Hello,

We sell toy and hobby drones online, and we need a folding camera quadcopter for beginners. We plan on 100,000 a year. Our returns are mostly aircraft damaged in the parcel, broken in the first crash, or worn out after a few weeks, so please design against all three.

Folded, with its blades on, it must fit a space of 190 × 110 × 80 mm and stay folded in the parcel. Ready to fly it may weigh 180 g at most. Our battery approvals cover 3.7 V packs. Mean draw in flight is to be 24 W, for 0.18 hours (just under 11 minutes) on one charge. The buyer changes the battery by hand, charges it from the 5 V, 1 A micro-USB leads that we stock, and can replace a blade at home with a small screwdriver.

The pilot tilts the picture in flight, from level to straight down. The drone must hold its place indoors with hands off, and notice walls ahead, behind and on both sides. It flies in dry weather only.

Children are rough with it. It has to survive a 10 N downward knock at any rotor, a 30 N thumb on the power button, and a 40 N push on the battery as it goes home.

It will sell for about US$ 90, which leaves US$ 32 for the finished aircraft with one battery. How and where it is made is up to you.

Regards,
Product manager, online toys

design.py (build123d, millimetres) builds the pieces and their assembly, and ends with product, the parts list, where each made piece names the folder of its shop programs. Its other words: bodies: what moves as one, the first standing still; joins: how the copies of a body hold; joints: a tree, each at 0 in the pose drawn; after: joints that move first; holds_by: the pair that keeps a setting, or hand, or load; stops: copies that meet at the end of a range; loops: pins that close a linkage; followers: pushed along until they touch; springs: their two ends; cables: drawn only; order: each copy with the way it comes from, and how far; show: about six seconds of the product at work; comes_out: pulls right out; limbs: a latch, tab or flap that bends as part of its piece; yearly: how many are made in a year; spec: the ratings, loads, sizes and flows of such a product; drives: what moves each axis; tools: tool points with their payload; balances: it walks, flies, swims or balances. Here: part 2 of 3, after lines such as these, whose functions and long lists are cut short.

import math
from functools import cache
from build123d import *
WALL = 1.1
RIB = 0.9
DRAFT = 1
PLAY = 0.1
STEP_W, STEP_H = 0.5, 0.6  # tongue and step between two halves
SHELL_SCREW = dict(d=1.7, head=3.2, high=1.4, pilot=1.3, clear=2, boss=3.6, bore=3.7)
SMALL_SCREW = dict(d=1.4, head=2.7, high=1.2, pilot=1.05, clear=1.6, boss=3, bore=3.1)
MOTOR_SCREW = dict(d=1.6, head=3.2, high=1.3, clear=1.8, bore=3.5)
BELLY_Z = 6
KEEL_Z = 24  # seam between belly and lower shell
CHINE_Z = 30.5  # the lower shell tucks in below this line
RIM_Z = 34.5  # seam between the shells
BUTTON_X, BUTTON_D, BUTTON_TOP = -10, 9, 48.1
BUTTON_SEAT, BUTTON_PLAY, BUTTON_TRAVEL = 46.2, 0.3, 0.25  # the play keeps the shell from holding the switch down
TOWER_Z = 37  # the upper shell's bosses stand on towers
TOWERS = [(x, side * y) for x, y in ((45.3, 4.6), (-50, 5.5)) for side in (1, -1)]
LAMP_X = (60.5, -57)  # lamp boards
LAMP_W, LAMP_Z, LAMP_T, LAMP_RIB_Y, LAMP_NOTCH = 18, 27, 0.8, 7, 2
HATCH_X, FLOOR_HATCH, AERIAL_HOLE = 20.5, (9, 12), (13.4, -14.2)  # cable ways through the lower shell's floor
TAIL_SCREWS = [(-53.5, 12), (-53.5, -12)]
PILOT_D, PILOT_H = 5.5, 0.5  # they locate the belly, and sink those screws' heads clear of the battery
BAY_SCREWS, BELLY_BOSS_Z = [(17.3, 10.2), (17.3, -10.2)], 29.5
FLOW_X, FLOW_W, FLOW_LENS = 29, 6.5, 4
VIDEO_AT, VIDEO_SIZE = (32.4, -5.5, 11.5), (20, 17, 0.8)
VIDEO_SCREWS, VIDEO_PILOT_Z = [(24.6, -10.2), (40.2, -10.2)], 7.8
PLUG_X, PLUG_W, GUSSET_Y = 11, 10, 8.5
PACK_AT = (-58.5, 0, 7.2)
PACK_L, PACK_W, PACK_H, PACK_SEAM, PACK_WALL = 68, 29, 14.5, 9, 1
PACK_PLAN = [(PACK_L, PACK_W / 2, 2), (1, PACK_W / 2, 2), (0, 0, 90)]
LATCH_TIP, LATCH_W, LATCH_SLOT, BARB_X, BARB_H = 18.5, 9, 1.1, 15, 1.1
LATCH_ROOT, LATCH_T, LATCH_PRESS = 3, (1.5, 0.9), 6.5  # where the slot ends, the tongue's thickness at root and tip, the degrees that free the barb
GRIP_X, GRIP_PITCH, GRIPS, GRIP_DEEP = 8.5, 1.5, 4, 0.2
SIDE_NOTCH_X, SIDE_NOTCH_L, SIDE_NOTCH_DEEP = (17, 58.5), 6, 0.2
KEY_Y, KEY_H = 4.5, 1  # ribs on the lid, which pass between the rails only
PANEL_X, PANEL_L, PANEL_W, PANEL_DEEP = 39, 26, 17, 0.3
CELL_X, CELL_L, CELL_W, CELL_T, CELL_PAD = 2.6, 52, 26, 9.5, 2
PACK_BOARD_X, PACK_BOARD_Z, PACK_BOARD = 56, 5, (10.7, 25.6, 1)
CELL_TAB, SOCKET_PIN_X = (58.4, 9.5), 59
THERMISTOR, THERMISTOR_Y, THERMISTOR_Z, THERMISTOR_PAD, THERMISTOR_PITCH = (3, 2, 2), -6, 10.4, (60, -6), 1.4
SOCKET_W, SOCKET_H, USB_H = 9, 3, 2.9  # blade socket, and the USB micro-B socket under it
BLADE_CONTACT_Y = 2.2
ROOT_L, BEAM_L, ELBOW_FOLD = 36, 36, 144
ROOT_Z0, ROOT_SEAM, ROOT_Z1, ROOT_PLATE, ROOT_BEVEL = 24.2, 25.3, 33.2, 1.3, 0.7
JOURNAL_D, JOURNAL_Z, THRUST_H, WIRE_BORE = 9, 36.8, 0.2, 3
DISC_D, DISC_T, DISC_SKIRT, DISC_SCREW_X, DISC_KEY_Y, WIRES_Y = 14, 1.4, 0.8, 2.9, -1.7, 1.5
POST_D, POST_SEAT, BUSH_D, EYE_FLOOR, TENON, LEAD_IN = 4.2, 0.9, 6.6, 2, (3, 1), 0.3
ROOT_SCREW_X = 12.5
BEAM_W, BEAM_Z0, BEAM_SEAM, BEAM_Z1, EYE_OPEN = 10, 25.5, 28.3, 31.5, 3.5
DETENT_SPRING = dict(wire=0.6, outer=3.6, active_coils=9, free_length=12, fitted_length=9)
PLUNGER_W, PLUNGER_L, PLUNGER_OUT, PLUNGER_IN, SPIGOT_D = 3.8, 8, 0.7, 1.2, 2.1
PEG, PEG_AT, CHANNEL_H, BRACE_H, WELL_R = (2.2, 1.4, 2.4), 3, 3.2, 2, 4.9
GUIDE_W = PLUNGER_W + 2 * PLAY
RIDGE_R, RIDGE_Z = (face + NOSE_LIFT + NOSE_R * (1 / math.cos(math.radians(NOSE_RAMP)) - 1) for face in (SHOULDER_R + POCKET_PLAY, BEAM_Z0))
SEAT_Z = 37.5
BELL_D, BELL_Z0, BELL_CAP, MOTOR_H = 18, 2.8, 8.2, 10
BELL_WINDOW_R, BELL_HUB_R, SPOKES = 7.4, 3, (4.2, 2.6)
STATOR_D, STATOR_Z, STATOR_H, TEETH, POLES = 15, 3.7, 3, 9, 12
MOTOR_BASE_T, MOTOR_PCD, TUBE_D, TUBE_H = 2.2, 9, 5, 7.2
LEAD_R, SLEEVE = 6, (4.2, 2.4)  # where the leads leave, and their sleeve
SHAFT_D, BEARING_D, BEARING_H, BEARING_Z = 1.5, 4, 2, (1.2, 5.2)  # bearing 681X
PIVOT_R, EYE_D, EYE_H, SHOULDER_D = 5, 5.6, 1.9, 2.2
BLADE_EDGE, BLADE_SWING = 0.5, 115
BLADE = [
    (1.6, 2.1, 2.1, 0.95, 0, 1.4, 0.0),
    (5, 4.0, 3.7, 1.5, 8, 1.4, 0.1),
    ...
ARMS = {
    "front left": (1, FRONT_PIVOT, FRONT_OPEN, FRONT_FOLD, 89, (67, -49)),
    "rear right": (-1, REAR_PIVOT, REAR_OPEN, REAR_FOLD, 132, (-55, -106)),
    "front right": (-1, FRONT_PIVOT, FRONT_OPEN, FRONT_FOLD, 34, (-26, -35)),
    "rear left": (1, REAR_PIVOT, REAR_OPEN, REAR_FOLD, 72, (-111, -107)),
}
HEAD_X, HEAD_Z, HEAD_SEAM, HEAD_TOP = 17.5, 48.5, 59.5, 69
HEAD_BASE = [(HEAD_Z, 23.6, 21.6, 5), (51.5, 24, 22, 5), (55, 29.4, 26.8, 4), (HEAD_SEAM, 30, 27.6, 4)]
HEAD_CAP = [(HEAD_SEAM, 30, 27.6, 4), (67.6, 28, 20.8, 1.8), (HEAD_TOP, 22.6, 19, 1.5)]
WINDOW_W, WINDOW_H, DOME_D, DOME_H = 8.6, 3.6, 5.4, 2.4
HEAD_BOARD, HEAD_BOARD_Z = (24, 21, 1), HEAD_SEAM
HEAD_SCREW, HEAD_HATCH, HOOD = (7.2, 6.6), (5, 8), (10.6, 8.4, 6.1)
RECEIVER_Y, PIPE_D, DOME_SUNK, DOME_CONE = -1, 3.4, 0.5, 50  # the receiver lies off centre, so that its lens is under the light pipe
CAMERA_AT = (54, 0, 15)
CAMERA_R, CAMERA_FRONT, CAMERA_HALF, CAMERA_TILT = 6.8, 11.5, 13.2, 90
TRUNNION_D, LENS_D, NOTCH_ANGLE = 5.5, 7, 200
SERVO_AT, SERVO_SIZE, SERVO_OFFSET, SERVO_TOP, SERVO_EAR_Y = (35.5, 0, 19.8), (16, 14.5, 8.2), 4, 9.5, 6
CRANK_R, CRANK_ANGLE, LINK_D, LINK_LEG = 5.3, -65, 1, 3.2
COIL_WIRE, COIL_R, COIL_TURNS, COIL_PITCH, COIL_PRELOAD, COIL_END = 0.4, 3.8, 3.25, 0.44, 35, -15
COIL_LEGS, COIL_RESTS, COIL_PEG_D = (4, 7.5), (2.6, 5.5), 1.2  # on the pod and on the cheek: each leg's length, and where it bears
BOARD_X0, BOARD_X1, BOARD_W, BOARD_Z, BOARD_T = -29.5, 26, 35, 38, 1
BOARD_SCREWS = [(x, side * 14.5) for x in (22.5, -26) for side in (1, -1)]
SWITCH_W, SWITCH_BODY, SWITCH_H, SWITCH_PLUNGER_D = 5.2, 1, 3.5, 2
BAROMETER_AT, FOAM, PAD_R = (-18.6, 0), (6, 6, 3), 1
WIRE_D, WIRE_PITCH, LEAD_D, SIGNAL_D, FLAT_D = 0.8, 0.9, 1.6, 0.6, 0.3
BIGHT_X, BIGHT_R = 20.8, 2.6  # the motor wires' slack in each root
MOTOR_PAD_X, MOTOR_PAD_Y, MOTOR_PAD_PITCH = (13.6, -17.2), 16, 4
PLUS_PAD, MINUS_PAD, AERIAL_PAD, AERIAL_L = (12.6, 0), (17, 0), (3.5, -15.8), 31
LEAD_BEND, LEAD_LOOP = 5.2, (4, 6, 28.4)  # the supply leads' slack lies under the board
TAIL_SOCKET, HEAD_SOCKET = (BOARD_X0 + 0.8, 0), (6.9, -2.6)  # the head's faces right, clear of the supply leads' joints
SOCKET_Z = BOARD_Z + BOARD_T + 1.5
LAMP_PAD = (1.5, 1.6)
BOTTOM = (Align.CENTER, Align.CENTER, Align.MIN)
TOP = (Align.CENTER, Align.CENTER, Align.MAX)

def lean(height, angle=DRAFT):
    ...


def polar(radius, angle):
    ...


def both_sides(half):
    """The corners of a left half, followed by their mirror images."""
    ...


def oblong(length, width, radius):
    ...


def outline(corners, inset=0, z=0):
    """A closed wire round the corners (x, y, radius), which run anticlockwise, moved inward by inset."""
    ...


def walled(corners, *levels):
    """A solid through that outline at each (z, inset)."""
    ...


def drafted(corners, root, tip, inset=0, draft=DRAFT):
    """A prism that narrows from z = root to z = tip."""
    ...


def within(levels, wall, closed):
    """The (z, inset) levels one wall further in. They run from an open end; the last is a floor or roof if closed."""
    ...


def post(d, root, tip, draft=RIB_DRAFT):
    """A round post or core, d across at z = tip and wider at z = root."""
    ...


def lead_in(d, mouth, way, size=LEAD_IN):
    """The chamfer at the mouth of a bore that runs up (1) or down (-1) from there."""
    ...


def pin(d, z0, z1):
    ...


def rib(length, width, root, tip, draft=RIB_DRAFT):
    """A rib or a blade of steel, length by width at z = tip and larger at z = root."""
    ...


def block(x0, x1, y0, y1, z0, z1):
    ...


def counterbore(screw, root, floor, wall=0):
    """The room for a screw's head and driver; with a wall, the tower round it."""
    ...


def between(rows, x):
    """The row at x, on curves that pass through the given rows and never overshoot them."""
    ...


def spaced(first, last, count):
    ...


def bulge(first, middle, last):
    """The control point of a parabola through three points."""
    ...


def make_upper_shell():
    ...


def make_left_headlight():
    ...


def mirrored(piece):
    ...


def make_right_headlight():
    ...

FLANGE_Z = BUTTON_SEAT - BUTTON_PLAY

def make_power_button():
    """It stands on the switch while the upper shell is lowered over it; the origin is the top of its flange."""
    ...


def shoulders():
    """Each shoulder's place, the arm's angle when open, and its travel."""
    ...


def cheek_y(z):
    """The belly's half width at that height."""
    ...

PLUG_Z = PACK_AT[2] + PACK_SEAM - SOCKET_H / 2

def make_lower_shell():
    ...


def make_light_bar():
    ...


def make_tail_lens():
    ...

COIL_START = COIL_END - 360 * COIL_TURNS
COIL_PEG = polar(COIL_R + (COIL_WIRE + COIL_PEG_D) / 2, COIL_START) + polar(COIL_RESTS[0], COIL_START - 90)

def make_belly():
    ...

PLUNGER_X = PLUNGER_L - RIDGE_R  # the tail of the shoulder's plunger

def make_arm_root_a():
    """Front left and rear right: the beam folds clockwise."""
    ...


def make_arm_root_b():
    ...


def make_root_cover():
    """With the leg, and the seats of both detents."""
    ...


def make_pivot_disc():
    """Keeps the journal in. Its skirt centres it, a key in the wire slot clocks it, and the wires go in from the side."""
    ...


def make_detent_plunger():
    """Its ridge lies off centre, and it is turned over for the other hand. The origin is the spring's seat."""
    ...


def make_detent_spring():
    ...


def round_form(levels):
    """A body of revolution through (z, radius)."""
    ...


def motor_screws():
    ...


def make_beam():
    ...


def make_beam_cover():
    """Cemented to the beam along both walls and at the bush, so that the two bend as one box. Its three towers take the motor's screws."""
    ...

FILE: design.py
# ---------------------------------------------------------------- Rotors

def blade_points(x):
    """Leading edge, middle and trailing edge of the blade's mean line at x, and the thickness."""
    _, ahead, behind, z, pitch, thick, camber = between(BLADE, x)
    rise = math.tan(math.radians(pitch))
    lead, trail = Vector(x, -ahead, z + ahead * rise), Vector(x, behind, z - behind * rise)
    return lead, (lead + trail) / 2 + Vector(0, 0, camber), trail, thick


def blade_section(x):
    lead, middle, trail, thick = blade_points(x)
    land, half = Vector(0, 0, BLADE_EDGE / 2), Vector(0, 0, thick / 2)
    draft = Vector(0, lean(BLADE_EDGE, 5), 0)
    upper, lower = [lead + land + draft, middle + half, trail + land - draft], [lead - land, middle - half, trail - land]
    return Wire([Edge.make_bezier(upper[0], bulge(*upper), upper[2]), Edge.make_line(upper[2], lower[2]), Edge.make_bezier(lower[2], bulge(*lower), lower[0]), Edge.make_line(lower[0], upper[0])])


BLADE_STATIONS = spaced(BLADE[0][0], BLADE[-1][0], 16)


@cache
def make_blade_a():
    """Turns clockwise."""
    with BuildPart() as blade:
        add(Solid.make_loft([blade_section(x) for x in BLADE_STATIONS]))
        add([post(EYE_D, EYE_H / 2, end) for end in (0, EYE_H)])
        add(post(SHOULDER_D + 2 * PLAY, EYE_H, 0), mode=Mode.SUBTRACT)
    return blade.part


def make_blade_b():
    return mirrored(make_blade_a())


def make_blade_screw():
    """The origin is the face of the shoulder that seats on the bell."""
    with BuildPart() as screw:
        Cylinder(MOTOR_SCREW["d"] / 2, MOTOR_H - BELL_CAP, align=TOP)
        Cylinder(SHOULDER_D / 2, EYE_H + 0.15, align=BOTTOM)
        with Locations((0, 0, EYE_H + 0.15)):
            Cylinder(1.8, 0.8, align=BOTTOM)
        fillet(screw.edges().group_by(Axis.Z)[-1], 0.4)
        with Locations((0, 0, EYE_H + 0.95)):
            for turn in (0, 90):
                Box(1.8, 0.4, 0.6, rotation=(0, 0, turn), align=TOP, mode=Mode.SUBTRACT)
    return screw.part


def make_motor_base():
    with BuildPart() as base:
        with BuildSketch():
            Circle(6.6)
            with PolarLocations(6.6, 3, 60):
                Circle(2.6, mode=Mode.SUBTRACT)
            with Locations(motor_screws()):
                Circle(MOTOR_SCREW["d"] / 2, mode=Mode.SUBTRACT)
        extrude(amount=MOTOR_BASE_T)
        Cylinder(TUBE_D / 2, TUBE_H, align=BOTTOM)
        Cylinder(BEARING_D / 2 - 0.4, TUBE_H, align=BOTTOM, mode=Mode.SUBTRACT)
        add([pin(BEARING_D, 0, BEARING_Z[0] + BEARING_H), pin(BEARING_D, BEARING_Z[1], TUBE_H)], mode=Mode.SUBTRACT)
    return base.part


def make_motor_stator():
    with BuildPart() as stator:
        with BuildSketch(Plane.XY.offset(STATOR_Z)):
            Circle(STATOR_D / 2)
            Circle(STATOR_D / 2 - 0.6, mode=Mode.SUBTRACT)
            with PolarLocations(STATOR_D / 2, TEETH, 180 / TEETH):
                Rectangle(2, 1.2, mode=Mode.SUBTRACT)
            with PolarLocations(5, TEETH):
                Rectangle(4.2, 1.2)
            Circle(3.4)
            Circle(TUBE_D / 2, mode=Mode.SUBTRACT)
        extrude(amount=STATOR_H)
    return stator.part


def make_motor_winding():
    """Nine coils and their cross-overs."""
    with BuildPart() as winding:
        with BuildSketch(Plane.YZ.offset(3.8)):
            with Locations((0, STATOR_Z + STATOR_H / 2)):
                RectangleRounded(2.6, STATOR_H + 1.8, 1)
                Rectangle(1.2, STATOR_H, mode=Mode.SUBTRACT)
        coil = extrude(amount=2.8, mode=Mode.PRIVATE)
        with PolarLocations(0, TEETH):
            add(coil)
        add(pin(8.4, STATOR_Z - 0.7, STATOR_Z - 0.1) - pin(7, 0, MOTOR_H))
    return winding.part


def make_motor_sleeve():
    """Grips the three leads where they pass the seat."""
    with BuildPart() as sleeve:
        with BuildSketch(Plane((-LEAD_R, 0, BELL_Z0))):
            SlotOverall(*SLEEVE, rotation=90)
            SlotOverall(2 * WIRE_PITCH + WIRE_D, WIRE_D, rotation=90, mode=Mode.SUBTRACT)
        extrude(amount=-BELL_Z0 - 2 * WALL)
    return sleeve.part


def make_motor_bearing():
    with BuildPart() as bearing:
        Cylinder(BEARING_D / 2, BEARING_H, align=BOTTOM)
        Cylinder(SHAFT_D / 2, BEARING_H, align=BOTTOM, mode=Mode.SUBTRACT)
        add([pin(3.3, z, z + 0.15) - pin(2.2, z, z + 0.15) for z in (0, BEARING_H - 0.15)], mode=Mode.SUBTRACT)  # shields
    return bearing.part


def make_motor_bell():
    with BuildPart() as bell:
        add(pin(BELL_D, BELL_Z0, MOTOR_H))
        chamfer(bell.edges().group_by(Axis.Z)[-1], 0.6)
        add(pin(BELL_D - 1.2, BELL_Z0, BELL_CAP), mode=Mode.SUBTRACT)
        add(pin(2.2, TUBE_H, BELL_CAP))
        with BuildSketch(Plane.XY.offset(MOTOR_H)) as windows:
            Circle(BELL_WINDOW_R)
            Rectangle(BELL_D, SPOKES[0], mode=Mode.SUBTRACT)
            Rectangle(SPOKES[1], BELL_D, mode=Mode.SUBTRACT)
            Circle(BELL_HUB_R, mode=Mode.SUBTRACT)
            fillet(windows.vertices(), 0.5)
            with Locations((PIVOT_R, 0), (-PIVOT_R, 0)):
                Circle(MOTOR_SCREW["d"] / 2)
            Circle(SHAFT_D / 2)
        extrude(amount=BELL_CAP - MOTOR_H, mode=Mode.SUBTRACT)
        add(pin(SHAFT_D, 0, MOTOR_H), mode=Mode.SUBTRACT)
    return bell.part


def make_motor_magnets():
    """Twelve magnets on their spacer comb."""
    with BuildPart() as magnets:
        with BuildSketch(Plane.XY.offset(STATOR_Z - 0.3)):
            Circle(BELL_D / 2 - 0.6)
            Circle(STATOR_D / 2 + 0.2, mode=Mode.SUBTRACT)
        extrude(amount=BELL_CAP - STATOR_Z + 0.3)
        with Locations((0, 0, BELL_CAP - 0.6)), PolarLocations(STATOR_D / 2, POLES):
            Box(3, 0.8, MOTOR_H, align=TOP, mode=Mode.SUBTRACT)
    return magnets.part


def make_motor_shaft():
    """With its clip."""
    with BuildPart() as shaft:
        add(pin(SHAFT_D, 0.3, MOTOR_H))
        add(pin(2.8, BEARING_Z[0] - 0.35, BEARING_Z[0] - 0.05))
    return shaft.part


# ---------------------------------------------------------------- Obstacle head, about its own upright axis

def pillow(length, width, radius):
    """An oblong with slightly bowed ends."""
    return both_sides([(length / 2 + 0.2, 0, 40), (length / 2 - 0.8, width / 2, radius), (0.8 - length / 2, width / 2, radius), (-length / 2 - 0.2, 0, 40)])


def head_form(levels, wall=0):
    """levels run from the seam to the closed end."""
    moved = within([(z, -width / 2) for z, _, width, _ in levels], wall, closed=True)
    return Solid.make_loft([outline(pillow(length, width, radius), inset + width / 2, z) for (_, length, width, radius), (z, inset) in zip(levels, moved)], ruled=True)


def head_screws(hand):
    """One diagonal closes the head (1), the other holds it on the shell (-1)."""
    return [(way * HEAD_SCREW[0], way * hand * HEAD_SCREW[1]) for way in (1, -1)]


def head_bores(wall=0):
    return [Pos(x, y) * counterbore(SMALL_SCREW, HEAD_Z - 1, HEAD_BOARD_Z - RIB, wall) for x, y in head_screws(1)]


def cross(width, root, tip):
    return rib(40, width, root, tip, DRAFT) + rib(width, 40, root, tip, DRAFT)


def seam_step(corners, seam, way, play):
    """The tongue (with play) or its step, at the inner edge of a wall."""
    return walled(corners, (seam, WALL - STEP_W + play), (seam + way * (STEP_H - play), WALL - STEP_W + play + 0.02))


@cache
def make_head_base():
    screw = SMALL_SCREW
    with BuildPart() as base:
        add(head_form(HEAD_BASE[::-1]))
        add(head_form(HEAD_BASE[::-1], WALL), mode=Mode.SUBTRACT)
        add([tower & block(-20, 20, -20, 20, HEAD_Z + 0.5, HEAD_SEAM) for tower in head_bores(RIB)])  # towers, bosses and spigot
        with Locations(head_screws(-1)):
            add(post(screw["boss"], HEAD_Z + 0.5, HEAD_Z + 4.5))
            add(post(screw["pilot"], HEAD_Z + 4.5, HEAD_Z), mode=Mode.SUBTRACT)
        add(drafted(oblong(*HEAD_HATCH, 1), HEAD_Z, HEAD_Z - WALL, -WALL))
        add(walled(oblong(*HEAD_HATCH, 1), (HEAD_Z - WALL, 0), (HEAD_Z + WALL, -0.05)), mode=Mode.SUBTRACT)
        add(head_bores(), mode=Mode.SUBTRACT)
        with Locations(head_screws(1)):
            add(post(screw["clear"], HEAD_SEAM, HEAD_SEAM - 2), mode=Mode.SUBTRACT)
    return base.part


def head_windows(inset=0):
    return cross(WINDOW_W - 2 * inset, HEAD_SEAM - 1, HEAD_SEAM + WINDOW_H - inset)


@cache
def make_head_cap():
    screw, board_top = SMALL_SCREW, HEAD_BOARD_Z + HEAD_BOARD[2]
    with BuildPart() as cap:
        add(head_form(HEAD_CAP))
        add([head_form(HEAD_CAP, WALL), head_windows(), post(DOME_D + 2 * PLAY, HEAD_SEAM, HEAD_TOP)], mode=Mode.SUBTRACT)
        with Locations(head_screws(1)):
            add(post(screw["boss"], HEAD_TOP - 0.8, board_top))
            add(post(screw["pilot"], board_top, HEAD_TOP - 1.5), mode=Mode.SUBTRACT)
    return cap.part


@cache
def make_head_window():
    """One infrared-clear spider inside the cap carries the four windows."""
    with BuildPart() as spider:
        add(head_form(HEAD_CAP, WALL + PLAY / 2) & cross(WINDOW_W - 2 * PLAY - 0.2, HEAD_SEAM - 1, HEAD_TOP))
        add(head_form(HEAD_CAP, 0.4) & head_windows(PLAY))
        add([head_form(HEAD_CAP, 2 * WALL + PLAY), post(DOME_D + 3 * PLAY, HEAD_SEAM, HEAD_TOP)], mode=Mode.SUBTRACT)
    return spider.part


HOOD_Z = HEAD_BOARD_Z + HEAD_BOARD[2]
DOME_SEAT = HEAD_TOP - DOME_SUNK


def make_head_dome():
    """The origin is its seat. The cone in its crown mirrors a level echo down the light pipe onto the receiver's lens."""
    radius, pipe, end = DOME_D / 2, PIPE_D / 2, HOOD_Z + HOOD[2] - WALL + PLAY - DOME_SEAT
    with BuildPart() as dome:
        with BuildSketch(Plane.XZ):
            with BuildLine():
                Polyline((0, DOME_SUNK + DOME_H), (0, end), (pipe - lean(end), end), (pipe, 0), (radius, 0), (radius, DOME_SUNK))
                EllipticalCenterArc((0, DOME_SUNK), radius, DOME_H, start_angle=0, arc_size=90)
            make_face()
            Polygon((0, 0), (radius, lean(radius, DOME_CONE)), (0, lean(radius, DOME_CONE)), align=None, mode=Mode.SUBTRACT)
        revolve()
    return dome.part


def hood_form(wall=0):
    length, width, height = HOOD
    return Pos(0, RECEIVER_Y) * drafted(oblong(length, width, 1.6), 0, height - wall, wall)


def make_receiver_hood():
    """Its chimney carries the dome through the clear spider, and keeps the emitters' own light off the receiver."""
    height, seat = HOOD[2], DOME_SEAT - HOOD_Z
    with BuildPart() as hood:
        add([hood_form(), post(DOME_D, height, seat)])
        add([hood_form(WALL), post(PIPE_D + PLAY, seat, height - WALL), lead_in(PIPE_D + PLAY, seat, -1)], mode=Mode.SUBTRACT)
    return hood.part


def make_head_board():
    with BuildPart() as board:
        with BuildSketch():
            RectangleRounded(*HEAD_BOARD[:2], 4)
            with Locations(head_screws(1)):
                Circle(SMALL_SCREW["clear"] / 2, mode=Mode.SUBTRACT)
        extrude(amount=HEAD_BOARD[2])
    return board.part


# ---------------------------------------------------------------- Camera, about its tilt axis

CAMERA_SIDE = both_sides([(CAMERA_FRONT, CAMERA_R, 3), (-CAMERA_R, CAMERA_R, CAMERA_R - 0.1)])
CRANK = polar(CRANK_R, CRANK_ANGLE)  # x and z of both crank pins


def camera_form(wall=0):
    """One half, drawn with z along the axis."""
    return walled(CAMERA_SIDE, *within([(0, 0), (CAMERA_HALF - 0.8, 0.25), (CAMERA_HALF, 0.9)], wall, closed=True))


def lens_hole():
    return Rot(0, 90, 0) * pin(LENS_D + 2 * PLAY, CAMERA_FRONT - 2, CAMERA_FRONT + 2)


def trunnion_core():
    return post(TRUNNION_D - 2.4, CAMERA_HALF + 5, CAMERA_HALF - 1)


def camera_half():
    cheek = cheek_y(CAMERA_AT[2])
    with BuildPart() as half:
        add(camera_form())
        bezel = Rot(0, 90, 0) * round_form([(CAMERA_FRONT - 0.5, LENS_D / 2 + 2.2), (CAMERA_FRONT + 1.2, LENS_D / 2 + 0.7)])
        add(bezel & block(0, 20, -10, 10, 0, 10))
        add(camera_form(WALL), mode=Mode.SUBTRACT)
        add(post(TRUNNION_D + 1, CAMERA_HALF, cheek - WALL - 2 * PLAY))
        add(post(TRUNNION_D - PLAY / 2, CAMERA_HALF, cheek))
        chamfer(half.edges().group_by(Axis.Z)[-1], 0.3)
        with Locations((3, 0)):  # backs the camera's board
            add(rib(3.6, WALL, CAMERA_HALF - 0.5, 2))
        with Locations((7.5, 0)):
            add(rib(6.6, WALL, CAMERA_HALF - 0.5, 5.6))
        add(lens_hole(), mode=Mode.SUBTRACT)
    return half.part


def cable_notch(hand):
    return Rot(0, 0, hand * NOTCH_ANGLE) * Pos(CAMERA_R, 0) * rib(5, 1.6, -1, 3, DRAFT)


def camera_bore(wall=0):
    return counterbore(SMALL_SCREW, cheek_y(CAMERA_AT[2]) + 1, RIB, wall)


@cache
def make_camera_right():
    with BuildPart() as half:
        add(camera_half())
        add(camera_bore(RIB) & pin(20, 0, CAMERA_HALF - 0.5))
        with Locations(COIL_PEG):  # the torsion spring's leg bears on it
            add(post(COIL_PEG_D, CAMERA_HALF - 0.5, CAMERA_HALF + 1))
        add([camera_bore(), cable_notch(1), post(SMALL_SCREW["clear"], 0, 3), seam_step(CAMERA_SIDE, 0, 1, 0) - pin(7, 0, 1)], mode=Mode.SUBTRACT)
    return half.part


@cache
def make_camera_left():
    with BuildPart() as half:
        add(camera_half())
        tongue = seam_step(CAMERA_SIDE, 0, -1, PLAY / 2) - walled(CAMERA_SIDE, (0, WALL), (-1, WALL - 0.02))
        add(tongue & block(-10, CAMERA_FRONT - 3, -10, 10, -1, 0))
        add(post(SMALL_SCREW["boss"], CAMERA_HALF - 0.5, 0))
        add([cable_notch(-1), post(SMALL_SCREW["pilot"], 0, 4), trunnion_core()], mode=Mode.SUBTRACT)
        with Locations((CRANK.X, -CRANK.Y)):
            add(post(LINK_D + PLAY, CAMERA_HALF, CAMERA_HALF - 2), mode=Mode.SUBTRACT)
    return half.part


def make_camera_module():
    with BuildPart() as module:
        add(block(4.9, 5.9, -5.5, 5.5, -5.5, 5.5))
        add(block(5.9, CAMERA_FRONT - WALL - 0.2, -4, 4, -4, 4))
        add(Rot(0, 90, 0) * (pin(LENS_D, 9, CAMERA_FRONT + 0.8) - round_form([(CAMERA_FRONT + 0.2, 1.2), (CAMERA_FRONT + 0.8, 2.6)])))
    return module.part


def make_servo_case():
    """About the output shaft, which points along y."""
    length, high, thick = SERVO_SIZE
    with BuildPart() as case:
        with Locations((-SERVO_OFFSET, SERVO_TOP - high / 2, 0)):
            Box(length, high, thick)
        fillet(case.edges().filter_by(Axis.Y), 0.8)
        with BuildSketch(Plane.XZ.offset(-SERVO_EAR_Y - 0.5)):
            with Locations((-SERVO_OFFSET, 0)):
                RectangleRounded(length + 6, 4.2, 1)
                with Locations((length / 2 + 1.9, 0), (-length / 2 - 1.9, 0)):
                    Circle(0.6, mode=Mode.SUBTRACT)
        extrude(amount=1)
        with BuildSketch(Plane.XZ.offset(-SERVO_TOP)):
            Circle(3.5)
        extrude(amount=-1.5)
        add(Rot(-90, 0, 0) * pin(3, SERVO_TOP - 1, SERVO_TOP + 2), mode=Mode.SUBTRACT)
    return case.part


def make_servo_horn():
    with BuildPart() as horn:
        with BuildSketch(Plane.XZ.offset(-CAMERA_HALF)):
            Circle(2.3)
            with Locations(CRANK / 2):
                SlotCenterToCenter(CRANK_R, 2.8, rotation=CRANK_ANGLE)
            with Locations(CRANK):
                Circle((LINK_D + PLAY) / 2, mode=Mode.SUBTRACT)
        extrude(amount=1.4)
        add(Rot(-90, 0, 0) * pin(2.9, SERVO_TOP - 1, CAMERA_HALF - 1))
    return horn.part


LINK_RUN = Vector(SERVO_AT) - Vector(CAMERA_AT)
LINK_L, LINK_BEND = LINK_RUN.length, 1.1


def make_tilt_link():
    """A wire staple, its legs toward -y."""
    with BuildPart() as link:
        with BuildLine() as path:
            FilletPolyline((0, -LINK_LEG), (0, 0), (LINK_L, 0), (LINK_L, -LINK_LEG), radius=LINK_BEND)
        with BuildSketch(Plane.XZ.offset(LINK_LEG)):
            Circle(LINK_D / 2)
        sweep(path=path.line)
    return link.part


def coil_path():
    """The torsion spring's wire about the right trunnion's collar: the leg on the pod, the coils, the leg on the cheek."""
    coils = Pos(0, 0, CAMERA_HALF + COIL_WIRE / 2 + PLAY) * Rot(0, 0, COIL_START) * Edge.make_helix(COIL_PITCH, COIL_TURNS * COIL_PITCH, COIL_R)
    return [Edge.make_line(coils @ 0 - (coils % 0) * COIL_LEGS[0], coils @ 0), coils, Edge.make_line(coils @ 1, coils @ 1 + (coils % 1) * COIL_LEGS[1])]


def make_tilt_spring():
    path = coil_path()
    with BuildPart() as spring:
        with BuildSketch(Plane(path[0] @ 0, z_dir=path[0] % 0)):
            Circle(COIL_WIRE / 2)
        sweep(path=Wire(path))
    return spring.part


def make_flow_camera():
    """Looks down; the origin is its seat."""
    with BuildPart() as camera:
        Box(FLOW_W, FLOW_W, VIDEO_AT[2] - BELLY_Z - WALL - PLAY, align=BOTTOM)
        Cylinder(FLOW_LENS / 2, 0.9, align=TOP)
        add(round_form([(-0.9, 1.4), (-0.5, 0.7)]), mode=Mode.SUBTRACT)
    return camera.part


def make_video_module():
    length, width, thick = VIDEO_SIZE
    with BuildPart() as module:
        with BuildSketch():
            RectangleRounded(length, width, 1.5)
            with Locations([(x - VIDEO_AT[0], y - VIDEO_AT[1]) for x, y in VIDEO_SCREWS]):
                Circle(SMALL_SCREW["clear"] / 2, mode=Mode.SUBTRACT)
        extrude(amount=thick)
        with Locations((0, -3, thick)):  # screening can
            Box(11, 9, 1.6, align=BOTTOM)
        with Locations((length / 2 - 2, 4.5, thick), (2 - length / 2, 4.5, thick)):  # sockets for the camera and the main board
            Box(3.6, 7, 1.8, align=BOTTOM)
    return module.part


# ---------------------------------------------------------------- Battery, from the lower edge of its rear end

def tray_form(wall=0):
    return walled(both_sides(PACK_PLAN), *within([(PACK_SEAM, 0), (1.7, 0.15), (0, 1.3)], wall, closed=True))


def lid_form(wall=0):
    return walled(both_sides(PACK_PLAN), *within([(PACK_SEAM, 0), (PACK_H - 0.8, 0.1), (PACK_H, 0.7)], wall, closed=True))


def pack_port():
    """One notch for both sockets."""
    return Pos(PACK_L, 0) * rib(5, SOCKET_W + 2 * PLAY, PACK_SEAM + 1, PACK_BOARD_Z - USB_H - PLAY, DRAFT)


@cache
def make_battery_tray():
    with BuildPart() as tray:
        add(tray_form())
        add([tray_form(PACK_WALL), pack_port()], mode=Mode.SUBTRACT)
        with Locations((PANEL_X, 0)):  # sunk panel; its inside carries the cell
            add(rib(PANEL_L + 2, PANEL_W + 2, PACK_WALL / 2, PACK_WALL + PANEL_DEEP, 10))
            add(rib(PANEL_L, PANEL_W, -1, PANEL_DEEP, 10), mode=Mode.SUBTRACT)
        with BuildSketch(Plane.XZ):  # the tongue is thickest at its root, which runs into the rear wall
            Polygon((1.5, PACK_WALL / 2), (LATCH_TIP, PACK_WALL / 2), (LATCH_TIP, LATCH_T[1]), (LATCH_ROOT, LATCH_T[0]), (1.2, LATCH_T[0]), align=None)
        extrude(amount=LATCH_W / 2, both=True)
        with BuildSketch(Plane.XZ):
            Polygon((LATCH_ROOT, LATCH_T[0]), (LATCH_TIP, LATCH_T[1]), (LATCH_TIP, LATCH_T[0]), align=None)
        extrude(amount=LATCH_W / 2, both=True, mode=Mode.SUBTRACT)
        with BuildSketch() as slot:  # the slot that frees the latch
            with Locations((LATCH_ROOT, 0)):
                Rectangle(LATCH_TIP - LATCH_ROOT + LATCH_SLOT, LATCH_W + 2 * LATCH_SLOT, align=(Align.MIN, Align.CENTER))
                Rectangle(LATCH_TIP - LATCH_ROOT, LATCH_W, align=(Align.MIN, Align.CENTER), mode=Mode.SUBTRACT)
            fillet(slot.vertices().group_by(Axis.X)[0], LATCH_SLOT / 2 - PLAY / 2)
        extrude(amount=PACK_WALL, mode=Mode.SUBTRACT)
        with BuildSketch(Plane.XZ):  # the barb is also the finger pad; 5 N on it frees the battery
            Polygon((BARB_X, 0), (BARB_X + 0.02, -BARB_H), (LATCH_TIP - lean(BARB_H, 60), -BARB_H), (LATCH_TIP, 0), align=None)
        extrude(amount=LATCH_W / 2 - 0.5, both=True)
        with BuildSketch(Plane.XZ):  # grip grooves across the tongue
            with Locations([(GRIP_X + k * GRIP_PITCH, 0) for k in range(GRIPS)] + [(BARB_X + 0.8, -BARB_H)]):
                Polygon((-2 * GRIP_DEEP, 0), (2 * GRIP_DEEP, 0), (0, GRIP_DEEP), align=None)
        extrude(amount=LATCH_W / 2 - 0.5, both=True, mode=Mode.SUBTRACT)
        with Locations([(x, side * (PACK_W / 2 - 1.5)) for x in (PACK_BOARD_X + 1.5, PACK_BOARD_X + 5) for side in (1, -1)]):  # the board's seats
            add(rib(RIB, 1.6, PACK_WALL, PACK_BOARD_Z))
        # A bulkhead from wall to wall takes the push of the plugs off the cell
        add(Pos(PACK_BOARD_X - (WALL + PLAY) / 2, 0) * rib(WALL, PACK_W, PACK_WALL / 2, PACK_BOARD_Z + 2) & tray_form(PACK_WALL / 2))
    return tray.part


@cache
def make_battery_lid():
    with BuildPart() as lid:
        add(lid_form())
        add(lid_form(WALL), mode=Mode.SUBTRACT)
        with Locations([(x, side * (PACK_W / 2 + 1 - SIDE_NOTCH_DEEP)) for x in SIDE_NOTCH_X for side in (1, -1)]):  # shallow notches in both sides
            add(rib(SIDE_NOTCH_L, 2, PACK_H, PACK_SEAM + 0.8, DRAFT), mode=Mode.SUBTRACT)
        with Locations([(PACK_L / 2, side * KEY_Y) for side in (1, -1)]):  # upside down, these keys stop the battery at the mouth
            add(rib(PACK_L - 3, RIB, PACK_H, PACK_H + KEY_H))
        chamfer(lid.edges().group_by(Axis.Z)[-1].group_by(Axis.X)[-1], KEY_H - PLAY)
        inset = PACK_WALL + PLAY / 2 + WALL / 2
        tabs = [Pos(PACK_BOARD_X + 1.5, side * (PACK_W / 2 - inset)) * Rot(0, 0, 90 * side) for side in (1, -1)] + [Pos(inset + 0.25, 0) * Rot(0, 0, 180)]
        with Locations(tabs):  # tabs locate the lid while the solvent cement sets
            add(rib(WALL, 3, PACK_SEAM, PACK_SEAM - 1))
            with Locations((0.2, 0)):
                add(rib(WALL + 0.4, 3, PACK_H - PACK_WALL + 0.2, PACK_SEAM))
        with Locations((PACK_L - 4, 0)):  # keeps the socket down
            add(rib(WALL, SOCKET_W, PACK_H - 0.5, PACK_SEAM))
    return lid.part


def make_cell():
    with BuildPart() as cell:
        Box(CELL_L, CELL_W, CELL_T, align=(Align.MIN, Align.CENTER, Align.MIN))
        fillet(cell.edges().filter_by(Axis.X), 2)
    return cell.part


def make_cell_pad():
    with BuildPart() as pad:
        with BuildSketch():
            RectangleRounded(PANEL_L, PANEL_W, PAD_R)
        extrude(amount=CELL_PAD)
    return pad.part


def make_thermistor():
    """A bead, stuck to the cell's end."""
    with BuildPart() as bead:
        Box(*THERMISTOR, align=(Align.MIN, Align.CENTER, Align.CENTER))
        fillet(bead.edges().filter_by(Axis.X), 0.6)
    return bead.part


def make_pack_board():
    """Protection and charger."""
    with BuildPart() as board:
        with BuildSketch():
            with Locations((PACK_BOARD_X, 0)):
                RectangleRounded(*PACK_BOARD[:2], 1, align=(Align.MIN, Align.CENTER))
        extrude(amount=PACK_BOARD[2])
    return board.part


def make_pack_socket():
    with BuildPart() as socket:
        add(block(SOCKET_PIN_X - 1.5, PACK_L - PLAY, -SOCKET_W / 2, SOCKET_W / 2, 0, SOCKET_H))
        with Locations([(PACK_L, side * BLADE_CONTACT_Y, SOCKET_H / 2) for side in (1, -1)]):
            Box(11, 3, 0.5, mode=Mode.SUBTRACT)
    return socket.part


def make_battery_plug():
    """Its groove slides into the bulkhead."""
    with BuildPart() as plug:
        Box(WALL + 2.4, PLUG_W + 2, 5)
        with Locations((0, PLUG_W / 2 + 1, 0), (0, -PLUG_W / 2 - 1, 0)):
            Box(WALL + 0.2, 2, 5, mode=Mode.SUBTRACT)
    with BuildPart() as housing:
        add(plug.part)
        add(make_plug_blades(), mode=Mode.SUBTRACT)
    return housing.part


def make_plug_blade():
    with BuildPart() as blade:
        with BuildSketch(Plane.XY.offset(-0.25)):
            with Locations((-1.5, 0)):
                RectangleRounded(10.6, 2.8, 0.6)
        extrude(amount=0.5)
    return blade.part


def make_plug_blades():
    return [Pos(0, side * BLADE_CONTACT_Y) * make_plug_blade() for side in (1, -1)]


# ---------------------------------------------------------------- Boards and small parts

def make_main_board():
    with BuildPart() as board:
        with BuildSketch():
            with Locations(((BOARD_X0 + BOARD_X1) / 2, 0)):
                RectangleRounded(BOARD_X1 - BOARD_X0, BOARD_W, 2)
            with Locations(BOARD_SCREWS):
                Circle(SMALL_SCREW["clear"] / 2, mode=Mode.SUBTRACT)
        extrude(amount=BOARD_T)
    return board.part


def make_lamp_board():
    """Its notched corners straddle the two ribs."""
    with BuildPart() as board:
        with BuildSketch():
            Rectangle(LAMP_W, RIM_Z - LAMP_Z, align=(Align.CENTER, Align.MIN))
            with Locations([(side * LAMP_W / 2, 0) for side in (1, -1)]):
                RectangleRounded(LAMP_W - 2 * LAMP_RIB_Y + RIB + 0.6, 2 * LAMP_NOTCH, 0.5, mode=Mode.SUBTRACT)
        extrude(amount=LAMP_T)
    return board.part


def make_switch_body():
    with BuildPart() as body:
        Box(SWITCH_W, SWITCH_W, SWITCH_BODY, align=BOTTOM)
        add(pin(SWITCH_PLUNGER_D + PLAY, SWITCH_BODY / 2 - BUTTON_TRAVEL, SWITCH_H), mode=Mode.SUBTRACT)
    return body.part


def make_switch_plunger():
    with BuildPart() as plunger:
        add(pin(SWITCH_PLUNGER_D, SWITCH_BODY / 2, SWITCH_H))
    return plunger.part


def make_barometer_foam():
    with BuildPart() as foam:
        with BuildSketch():
            RectangleRounded(*FOAM[:2], PAD_R)
        extrude(amount=FOAM[2])
    return foam.part

def pan_screw(size, length, pointed=True):
    """A cross-recessed pan head screw; the origin is the face that bears."""
    with BuildPart() as screw:
        Cylinder(size["head"] / 2, size["high"], align=BOTTOM)
        fillet(screw.edges().group_by(Axis.Z)[-1], size["high"] / 2)
        Cylinder(size["d"] / 2, length, align=TOP)
        chamfer(screw.edges().group_by(Axis.Z)[0], size["d"] * (0.35 if pointed else 0.12))
        with Locations((0, 0, size["high"])):
            for turn in (0, 90):
                Box(size["d"], 0.4, 0.7, rotation=(0, 0, turn), align=TOP, mode=Mode.SUBTRACT)
    return screw.part


# ---------------------------------------------------------------- Where the pieces stand

FLIP = Rot(180, 0, 0)
NAMES = list(ARMS)
ROOTS = [Pos(at) * Rot(0, 0, angle) for at, angle, _ in shoulders()]
BEAMS = [root * Pos(ROOT_L, 0) for root in ROOTS]
HANDS = [Rot(0, 0, 180 * (arm // 2)) for arm in range(4)]  # discs and plungers are turned round for the other hand
PLUNGERS = [place for root, beam, hand in zip(ROOTS, BEAMS, HANDS) for place in (
    root * Pos(PLUNGER_X, 0, ROOT_SEAM + GUIDE_W / 2) * Rot(0, -90, 0) * hand, beam * Pos(-WELL_R, 0, RIDGE_Z - PLUNGER_L) * Rot(0, 0, 180) * hand)]
MOTORS = [beam * Pos(BEAM_L, 0, SEAT_Z) for beam in BEAMS]
ROTORS = [Pos(motor.position) * Rot(0, 0, arm[4]) for motor, arm in zip(MOTORS, ARMS.values())]
PIVOTS = [rotor * Rot(0, 0, 180 * k) * Pos(PIVOT_R, 0, MOTOR_H) for rotor in ROTORS for k in (0, 1)]
SWINGS = [swing for arm in ARMS.values() for swing in arm[5]]
BLADES = [pivot * Rot(0, 0, swing) for pivot, swing in zip(PIVOTS, SWINGS)]
HEAD, CAMERA, SERVO, PACK = Pos(HEAD_X, 0), Pos(CAMERA_AT), Pos(SERVO_AT), Pos(PACK_AT)
CAMERA_RIGHT = CAMERA * Rot(90, 0, 0)
LINK_Y = CAMERA_HALF + LINK_BEND
CAMERA_PIN, SERVO_PIN = (Vector(at) + Vector(CRANK.X, LINK_Y, CRANK.Y) for at in (CAMERA_AT, SERVO_AT))
LINK = Pos(SERVO_PIN) * Rot(0, math.degrees(math.atan2(LINK_RUN.Z, -LINK_RUN.X)), 0)
LAMPS = [Pos(x, 0, LAMP_Z) * Rot(0, 0, turn) * Rot(90, 0, 0) * Pos(0, 0, -LAMP_T / 2) for x, turn in zip(LAMP_X, (90, -90))]
PLUG = Pos(PLUG_X + WALL / 2, 0, PLUG_Z)
SWITCH = Pos(BUTTON_X, 0, BOARD_Z + BOARD_T)

if __name__ == "__main__":
    shell_screw, motor_screw = pan_screw(SHELL_SCREW, 6), pan_screw(MOTOR_SCREW, 4, pointed=False)
    short_screw, long_screw = pan_screw(SMALL_SCREW, 4), pan_screw(SMALL_SCREW, 5)
    root_b, disc, blade_b, blade_screw = make_arm_root_b(), make_pivot_disc(), make_blade_b(), make_blade_screw()
    plunger, spring = make_detent_plunger(), make_detent_spring()
    base, stator, winding, bearing = make_motor_base(), make_motor_stator(), make_motor_winding(), make_motor_bearing()
    bell, magnets, shaft, sleeve, lamp_board = make_motor_bell(), make_motor_magnets(), make_motor_shaft(), make_motor_sleeve(), make_lamp_board()
    assembly = Compound(children=[
        Pos() * make_lower_shell(),  # Lower shell-1
        Pos() * make_upper_shell(),  # Upper shell-1
        Pos() * make_belly(),  # Belly-1
        Pos() * make_left_headlight(),  # Left headlight-1
        Pos() * make_right_headlight(),  # Right headlight-1
        Pos() * make_light_bar(),  # Light bar-1
        Pos() * make_tail_lens(),  # Tail lens-1
        Pos(BUTTON_X, 0, FLANGE_Z) * make_power_button(),  # Power button-1
        *[root * make_arm_root_a() for root in ROOTS[:2]],  # Arm root A
        *[root * root_b for root in ROOTS[2:]],  # Arm root B
        *[root * make_root_cover() for root in ROOTS],  # Root cover
        *[root * Pos(0, 0, JOURNAL_Z) * hand * disc for root, hand in zip(ROOTS, HANDS)],  # Pivot disc
        *[place * plunger for place in PLUNGERS],  # Detent plunger
        *[place * Pos(0, 0, -DETENT_SPRING["fitted_length"]) * spring for place in PLUNGERS],  # Detent spring
        *[beam * make_beam() for beam in BEAMS],  # Beam
        *[beam * make_beam_cover() for beam in BEAMS],  # Beam cover
        *[motor * base for motor in MOTORS],  # Motor base
        *[motor * stator for motor in MOTORS],  # Motor stator
        *[motor * winding for motor in MOTORS],  # Motor winding
        *[motor * sleeve for motor in MOTORS],  # Motor sleeve
        *[motor * Pos(0, 0, z) * bearing for motor in MOTORS for z in BEARING_Z],  # Motor bearing
        *[rotor * bell for rotor in ROTORS],  # Motor bell
        *[rotor * magnets for rotor in ROTORS],  # Motor magnets
        *[rotor * shaft for rotor in ROTORS],  # Motor shaft
        *[blade * make_blade_a() for blade in BLADES[:4]],  # Blade A
        *[blade * blade_b for blade in BLADES[4:]],  # Blade B
        *[pivot * blade_screw for pivot in PIVOTS],  # Blade screw
        HEAD * make_head_base(),  # Head base-1
        HEAD * make_head_cap(),  # Head cap-1
        HEAD * make_head_window(),  # Head window-1
        HEAD * Pos(0, 0, HEAD_BOARD_Z) * make_head_board(),  # Head board-1
        HEAD * Pos(0, 0, HOOD_Z) * make_receiver_hood(),  # Receiver hood-1
        HEAD * Pos(0, 0, DOME_SEAT) * make_head_dome(),  # Head dome-1
        CAMERA * Rot(-90, 0, 0) * make_camera_left(),  # Camera left-1
        CAMERA_RIGHT * make_camera_right(),  # Camera right-1
        CAMERA_RIGHT * make_tilt_spring(),  # Tilt spring-1
        CAMERA * make_camera_module(),  # Camera module-1
        SERVO * make_servo_case(),  # Servo case-1
        SERVO * make_servo_horn(),  # Servo horn-1
        LINK * make_tilt_link(),  # Tilt link-1
        Pos(FLOW_X, 0, BELLY_Z + WALL) * make_flow_camera(),  # Flow camera-1
        Pos(VIDEO_AT) * make_video_module(),  # Video module-1
        Pos(0, 0, BOARD_Z) * make_main_board(),  # Main board-1
        SWITCH * make_switch_body(),  # Switch body-1
        SWITCH * make_switch_plunger(),  # Switch plunger-1
        Pos(*BAROMETER_AT, BOARD_Z + BOARD_T) * make_barometer_foam(),  # Barometer foam-1
        *[lamp * lamp_board for lamp in LAMPS],  # Lamp board
        PLUG * make_battery_plug(),  # Battery plug-1
        *[PLUG * blade for blade in make_plug_blades()],  # Plug contact
        PACK * make_battery_tray(),  # Battery tray-1
        PACK * make_battery_lid(),  # Battery lid-1
        PACK * Pos(PANEL_X, 0, PACK_WALL + PANEL_DEEP) * make_cell_pad(),  # Cell pad-1
        PACK * Pos(CELL_X, 0, PACK_WALL + PANEL_DEEP + CELL_PAD) * make_cell(),  # Cell-1
        PACK * Pos(CELL_X + CELL_L, THERMISTOR_Y, THERMISTOR_Z) * make_thermistor(),  # Thermistor-1
        PACK * Pos(0, 0, PACK_BOARD_Z) * make_pack_board(),  # Pack board-1
        PACK * Pos(0, 0, PACK_SEAM - SOCKET_H) * make_pack_socket(),  # Pack socket-1
        *[Pos(x, y, TOWER_Z - WALL) * FLIP * shell_screw for x, y in TOWERS],  # Shell screw
        *[Pos(x, y, KEEL_Z - WALL + sunk) * FLIP * shell_screw for places, sunk in ((TAIL_SCREWS, PILOT_H), (BAY_SCREWS, 0)) for x, y in places],  # Belly screw
        *[root * Pos(x, 0, z) * FLIP * shell_screw for root in ROOTS for x, z in ((ROOT_SCREW_X, ROOT_Z0), (ROOT_L, ROOT_Z0 - POST_SEAT))],  # Root screw
        *[root * Pos(way * DISC_SCREW_X, 0, JOURNAL_Z + DISC_T) * long_screw for root in ROOTS for way in (1, -1)],  # Disc screw
        *[motor * Pos(p.X, p.Y, -WALL - RIB) * FLIP * motor_screw for motor in MOTORS for p in motor_screws()],  # Motor screw
        *[HEAD * Pos(x, y, z) * FLIP * long_screw for hand, z in ((1, HEAD_BOARD_Z - RIB), (-1, HEAD_Z - WALL)) for x, y in head_screws(hand)],  # Head screw
        *[Pos(x, y, BOARD_Z + BOARD_T) * short_screw for x, y in BOARD_SCREWS],  # Board screw
        *[Pos(x, y, VIDEO_AT[2] + VIDEO_SIZE[2]) * short_screw for x, y in VIDEO_SCREWS],  # Video screw
        CAMERA_RIGHT * Pos(0, 0, RIB) * short_screw,  # Camera screw-1
    ])


# ---------------------------------------------------------------- The product

UP, DOWN, FORWARD, BACK, LEFT, RIGHT = [0, 0, 1], [0, 0, -1], [1, 0, 0], [-1, 0, 0], [0, 1, 0], [0, -1, 0]
HINGES = ("shoulder", "elbow")
BLACK, GREY = "#2b2c30 plastic", "#45474e plastic"
MOTOR = "brushless outrunner motor 1503, 4000 KV, 3.7 V, 6 A"
SERVO_UNIT = "hobby servo 2 g, 3.7 V, coreless motor, 250:1 plastic gears, 0.03 N m, with horn"
SWITCH_UNIT = "tactile switch 5.2 x 5.2 x 3.5, surface mount, 1.6 N"
PLUG_UNIT = "battery blade connector, 2 poles, 25 A"


def made(name, material, finish, **more):
    return {name: {"folder": name.lower().replace(" ", "_"), "material": material, "finish": finish, **more}}


def bought(name, what, material, finish, grams, **more):
    return {name: {"bought": what, "material": material, "finish": finish, "grams": grams, **more}}


def m16(male, x, y, z0, z1):
    return {"male": male, "d": MOTOR_SCREW["d"], "pitch": 0.35, "from": [x, y, z0], "to": [x, y, z1]}


def copies(name, arm, each=1):
    """The copies of a piece on arm 0 to 3."""
    return [f"{name}-{arm * each + k + 1}" for k in range(each)]


def handed(name, arm, each=1):
    return copies(f"{name} {'AB'[arm // 2]}", arm % 2, each)


def spot(place, *point):
    return [round(v, 2) for v in (place * Pos(*point)).position]


def put(names, way=None, travel=15):
    return {"put": [names] if isinstance(names, str) else names, **({"from": way, "travel": travel} if way else {})}


def elbow_fold(arm):
    return -ELBOW_FOLD if arm < 2 else ELBOW_FOLD


def motor_parts(arm):
    fixed = [*copies("Motor base", arm), *copies("Motor stator", arm), *copies("Motor winding", arm), *copies("Motor sleeve", arm), *copies("Motor bearing", arm, 2)]
    return fixed, [*copies("Motor bell", arm), *copies("Motor magnets", arm), *copies("Motor shaft", arm)]


def arm_bodies(arm):
    name, (fixed, turning) = NAMES[arm], motor_parts(arm)
    return {
        f"{name} root": [*handed("Arm root", arm), *copies("Root cover", arm), *copies("Pivot disc", arm), *copies("Detent spring", arm, 2), *copies("Root screw", arm, 2), *copies("Disc screw", arm, 2)],
        **{f"{name} {hinge} plunger": [plunger] for hinge, plunger in zip(HINGES, copies("Detent plunger", arm, 2))},
        f"{name} beam": [*copies("Beam", arm), *copies("Beam cover", arm), *copies("Motor screw", arm, 3), *fixed],
        f"{name} bell": [*turning, *copies("Blade screw", arm, 2)],
        **{f"{name} blade {k + 1}": [blade] for k, blade in enumerate(handed("Blade", arm, 2))},
    }


def parked(arm):
    """Both blades lie side by side and point to the tail when the arm is folded."""
    _, angle, fold = shoulders()[arm]
    rotor = ARMS[NAMES[arm]][4]
    turn = (angle + (90 if NAMES[arm].startswith("front") else -90) - rotor + 180) % 360 - 180
    return {f"{NAMES[arm]} rotor": turn, **{f"{NAMES[arm]} pivot {k + 1}": way * 90 - SWINGS[2 * arm + k] for k, way in enumerate((1, -1))}}


def detents():
    """Each detent: its name, its arm's root, its place, its plunger and spring, and what the nose rides on."""
    for arm, name in enumerate(NAMES):
        for k, (hinge, cam) in enumerate(zip(HINGES, ("Lower shell-1", *copies("Beam cover", arm)))):
            yield dict(arm=arm, joint=f"{name} {hinge} detent", root=f"{name} root", body=f"{name} {hinge} plunger", place=PLUNGERS[2 * arm + k], out=PLUNGER_OUT * (hinge == "shoulder"),
                       plunger=copies("Detent plunger", arm, 2)[k], spring=copies("Detent spring", arm, 2)[k], cam=cam, seat=copies("Root cover", arm)[0])


def heading(place, *way):
    return [round(v, 4) for v in (place * Pos(*way)).position - place.position]


def arm_joints(arm):
    name, fold, plungers = NAMES[arm], shoulders()[arm][2], copies("Detent plunger", arm, 2)
    park = {joint: value for other in range(4) for joint, value in parked(other).items()}
    return [
        # Both hinges click open. The shoulder also clicks when folded, and the plunger's friction keeps the elbow folded
        {"name": f"{name} shoulder", "type": "hinge", "on": "frame", "moves": f"{name} root", "at": spot(ROOTS[arm], 0, 0, ROOT_Z1), "axis": UP, "range": sorted((0, fold)),
         "holds_by": [plungers[0], "Lower shell-1"], "after": {**park, f"{name} elbow": elbow_fold(arm) / 2}},
        {"name": f"{name} elbow", "type": "hinge", "on": f"{name} root", "moves": f"{name} beam", "at": spot(BEAMS[arm], 0, 0, BEAM_SEAM), "axis": UP, "range": sorted((0, elbow_fold(arm))),
         "holds_by": [plungers[1], *copies("Beam cover", arm)], "after": {**park, f"{name} shoulder": fold}},
        {"name": f"{name} rotor", "type": "hinge", "on": f"{name} beam", "moves": f"{name} bell", "at": spot(MOTORS[arm], 0, 0, STATOR_Z), "axis": UP},
        # A blade hangs loose and is thrown out by the spin; only the other blade ends its swing
        *({"name": f"{name} pivot {k + 1}", "type": "hinge", "on": f"{name} bell", "moves": f"{name} blade {k + 1}", "at": spot(PIVOTS[2 * arm + k], 0, 0, EYE_H / 2), "axis": UP,
           "range": [-BLADE_SWING - SWINGS[2 * arm + k], BLADE_SWING - SWINGS[2 * arm + k]], "holds_by": "load", "after": {f"{name} pivot {2 - k}": -SWINGS[2 * arm + 1 - k]}} for k in (0, 1)),
    ]


def arm_steps(arm):
    name, (fixed, turning), plungers, springs = NAMES[arm], motor_parts(arm), copies("Detent plunger", arm, 2), copies("Detent spring", arm, 2)
    return [
        {"group": f"{name} beam", "steps": [put(copies("Beam", arm)), put(fixed + turning, UP), put(copies("Beam cover", arm), DOWN), put(copies("Motor screw", arm, 3), DOWN, 20)]},
        {"group": f"{name} detent", "steps": [put(plungers[0]), put(springs[0], heading(ROOTS[arm], *FORWARD))]},
        {"group": f"{name} arm", "steps": [put(copies("Root cover", arm)), put(f"@{name} detent", UP), put(springs[1], UP, 20), put(plungers[1], UP, 20),
                                           put(f"@{name} beam", UP), put(handed("Arm root", arm), UP), put(copies("Root screw", arm, 2), DOWN, 30)]},
        put(f"@{name} arm", DOWN, 35), put(copies("Pivot disc", arm), UP), put(copies("Disc screw", arm, 2), UP),
    ]


def numbered(name, *numbers):
    return [f"{name}-{k}" for k in numbers]


def cable(d, colour, *stations):
    """Stations are (body, point) or (body, point, direction); without one the cable heads from the station before to the next."""
    points = [Vector(station[1]) for station in stations]
    ways = [Vector(station[2]) if station[2:] else points[min(k + 1, len(points) - 1)] - points[max(k - 1, 0)] for k, station in enumerate(stations)]
    return {"d": d, "finish": f"{colour} plastic", "through": [[station[0], [round(v, 2) for v in point], [round(v, 3) for v in way.normalized()]] for station, point, way in zip(stations, points, ways)]}


# Places in radii along the root and across it, and the wire's heading
BIGHT = [(2, 0, BACK), (1, 1, RIGHT), (1, 1.8, RIGHT), (0, 2.8, BACK), (-1, 1.8, LEFT), (-1, 1, LEFT), (-2, 0, BACK)]


def motor_wire(arm, k):
    """Phase k (-1, 0, 1): down the pod, along the beam, round the elbow's bush, through a bight in the root, over the detent and up the journal to its pad."""
    name, hand, step = NAMES[arm], (1 if arm < 2 else -1), k * WIRE_PITCH
    side, front = ARMS[name][0], name.startswith("front")
    pivot, level, arch = ROOTS[arm].position, (BEAM_Z0 + EYE_FLOOR + BEAM_Z1 - WALL) / 2 + step, BOARD_Z + BOARD_T + 3.4 + step
    across, over = hand * (WIRES_Y - step), ROOT_SEAM + GUIDE_W + WIRE_D / 2

    def on(body, place, point, way):
        return f"{name} {body}", spot(place, *point), heading(place, *way)

    pad = Vector(MOTOR_PAD_X[not front] + k * MOTOR_PAD_PITCH * (-1 if front else 1), side * MOTOR_PAD_Y, BOARD_Z + BOARD_T)
    run = Vector(pad.X - pivot.X, pad.Y - pivot.Y).normalized()
    return cable(WIRE_D, ("red", "black", "blue")[k + 1],
                 on("beam", BEAMS[arm], (BEAM_L - LEAD_R, step, SEAT_Z + BELL_Z0), DOWN), on("beam", BEAMS[arm], (BEAM_L - LEAD_R, step, SEAT_Z - 3), DOWN),
                 on("beam", BEAMS[arm], (BEAM_L - 12.5, step, BEAM_SEAM), BACK), on("beam", BEAMS[arm], (11, 0, level), BACK),
                 on("beam", BEAMS[arm], (4, hand * 2.4, level), (-1, hand * 0.75, 0)),
                 on("root", ROOTS[arm], (ROOT_L - 3, hand * 4.4, level), BACK),
                 *(on("root", ROOTS[arm], (BIGHT_X + x * BIGHT_R, hand * (4.4 - y * BIGHT_R), level), (way[0], hand * way[1], 0)) for x, y, way in BIGHT),
                 on("root", ROOTS[arm], (ROOT_SCREW_X, hand * 4.4, level), BACK),
                 on("root", ROOTS[arm], (3, across, over), BACK), on("root", ROOTS[arm], (0, across, over + 3), UP), on("root", ROOTS[arm], (0, across, JOURNAL_Z + DISC_T), UP),
                 ("frame", Vector(pivot.X, pivot.Y, arch) + run * 6, run), ("frame", Vector(pad.X, pad.Y, arch) - run * (arch - pad.Z), run), ("frame", pad, DOWN))


def frame_cable(d, colour, *stations):
    return cable(d, colour, *(("frame", *station) for station in stations))


def supply_lead(side, pad, colour):
    """Up through the hatch and round a loop, which lets the board lie beside the body while it is soldered."""
    x, y, (loop_x, loop_y, z), radius = PLUG.position.X + 3.8, side * BLADE_CONTACT_Y, LEAD_LOOP, LEAD_BEND + 1 - side
    far, under = loop_y + radius, BOARD_Z - LEAD_BEND
    return frame_cable(LEAD_D, colour, ((x, y, PLUG_Z), FORWARD), ((x + LEAD_BEND, y, PLUG_Z + LEAD_BEND), UP), ((x + LEAD_BEND, y, z - LEAD_BEND), UP), ((x, y, z), BACK),
                       ((loop_x, loop_y - radius, z), BACK), ((loop_x - radius, loop_y, z + 1), LEFT), ((loop_x, far, z + 2.5), FORWARD), ((pad[0] - far + LEAD_BEND, far, z + 2.5), FORWARD),
                       ((pad[0], LEAD_BEND, under), RIGHT), ((*pad, BOARD_Z), UP))


def aerial():
    """A quarter wave. It hangs from the board's edge, square to its planes, through the floor into the belly's bay."""
    pad, hole = Vector(*AERIAL_PAD, BOARD_Z), Vector(*AERIAL_HOLE, KEEL_Z + WALL)
    return frame_cable(SIGNAL_D, "grey", (pad, DOWN), (hole, DOWN), (hole - Vector(0, 0, AERIAL_L - (hole - pad).length), DOWN))


def cores(*colours):
    """Each core's colour and its place across the ribbon, from pin 1."""
    return [(colour, k - (len(colours) - 1) / 2) for k, colour in enumerate(colours)]


def bay_wire(colour, k, socket, start, y):
    """From the camera bay up through the hatch, and in a slack bight round the board's front edge into its socket."""
    step = k * SIGNAL_D
    x, y, lane = start[0] - 3, y + step, math.copysign(2.2, socket[1]) + step
    return frame_cable(SIGNAL_D, colour, ((start[0], start[1] + step, start[2]), BACK), ((x, y, start[2] + 3), UP), ((x, y, KEEL_Z + 2), UP), ((BOARD_X1, lane, CHINE_Z), FORWARD),
                       ((BOARD_X1 + 7, lane, CHINE_Z), FORWARD), ((BOARD_X1 + 12, lane, TOWER_Z - 1), UP), ((socket[0] + 4, socket[1] + k, SOCKET_Z), BACK), ((socket[0], socket[1] + k, SOCKET_Z), BACK))


# From the head's socket: x, y, height, and the lead's heading
HEAD_LOOP = [(0, 0, 0, RIGHT), (0, -3.5, 0.5, RIGHT), (4.5, -8, 1.5, FORWARD), (9, -3.5, 2, LEFT), (9, 6.5, 2, LEFT), (4.5, 11, 2.5, BACK), (-4, 11, 3, BACK), (-8, 7, 3.5, RIGHT),
             (-4, -HEAD_SOCKET[1], 4, FORWARD), (6, -HEAD_SOCKET[1], 4, FORWARD)]


def head_wire(colour, k):
    """Its loop lets the upper shell stand 50 above the body while the plug goes in."""
    loop = [(Vector(*HEAD_SOCKET, SOCKET_Z) + Vector(point) + Vector(UP).cross(Vector(way)) * k, way) for *point, way in HEAD_LOOP]
    return frame_cable(SIGNAL_D, colour, *loop, ((HEAD_X, k, HEAD_Z), UP), ((HEAD_X, k, HEAD_BOARD_Z), UP))


def lamp_wire(socket, x, side, colour):
    way = [math.copysign(1, x), 0, 0]
    side *= way[0]
    return frame_cable(SIGNAL_D, colour, ((socket[0], socket[1] + side * 0.5, SOCKET_Z), way), ((x - way[0] * 8, side * 0.5, LAMP_Z + LAMP_PAD[1] + 1),), ((x - way[0] * LAMP_T / 2, side * LAMP_PAD[0], LAMP_Z + LAMP_PAD[1]), way))


VIDEO_Z = VIDEO_AT[2] + VIDEO_SIZE[2] + 0.9
VIDEO_X0, VIDEO_X1 = (VIDEO_AT[0] + way * (VIDEO_SIZE[0] / 2 - 0.2) for way in (-1, 1))
NOTCH = polar(CAMERA_R - WALL / 2, NOTCH_ANGLE)
RADIAL = {f"{NAMES[k // 2]} pivot {k % 2 + 1}": -swing for k, swing in enumerate(SWINGS)}
PARKED = {joint: value for arm in range(4) for joint, value in parked(arm).items()}
FOLDED = {f"{NAMES[arm]} {hinge}": angle for arm in range(4) for hinge, angle in (("shoulder", shoulders()[arm][2]), ("elbow", elbow_fold(arm)))}


def spun(turns):
    return {f"{NAMES[arm]} rotor": PARKED[f"{NAMES[arm]} rotor"] + 360 * turns * (-1 if arm < 2 else 1) for arm in range(4)}


product = {
    "name": "Folding camera quadcopter",
    "yearly": 100000,
    "pieces": {
        **made("Lower shell", "ABS", BLACK), **made("Upper shell", "ABS", BLACK), **made("Belly", "ABS", BLACK),
        **made("Left headlight", "ABS", "silver paint"), **made("Right headlight", "ABS", "silver paint"),
        **made("Light bar", "PC", "#4a55c8 plastic"), **made("Tail lens", "PC", "#7a1418 plastic"), **made("Power button", "ABS", BLACK),
        **made("Arm root A", "ABS", BLACK), **made("Arm root B", "ABS", BLACK), **made("Root cover", "ABS", BLACK),
        **made("Detent plunger", "acetal (POM)", "white plastic"), **made("Detent spring", "spring steel", "bright steel"),
        **made("Pivot disc", "acetal (POM)", "white plastic"), **made("Beam", "ABS", BLACK), **made("Beam cover", "ABS", BLACK),
        **made("Blade A", "PA6", GREY), **made("Blade B", "PA6", GREY),
        **made("Head base", "ABS", BLACK), **made("Head cap", "ABS", BLACK), **made("Receiver hood", "ABS", BLACK),
        **made("Head window", "PC", "#0e0c14 plastic"), **made("Head dome", "PC", "#0e0c14 plastic"),
        **made("Camera left", "ABS", BLACK), **made("Camera right", "ABS", BLACK), **made("Tilt link", "stainless steel 304", "stainless steel"),
        **made("Tilt spring", "spring steel", "bright steel"),
        **made("Battery tray", "ABS", BLACK), **made("Battery lid", "ABS", BLACK),
        **made("Cell pad", "foam", "black foam"), **made("Barometer foam", "foam", "dark grey foam"),
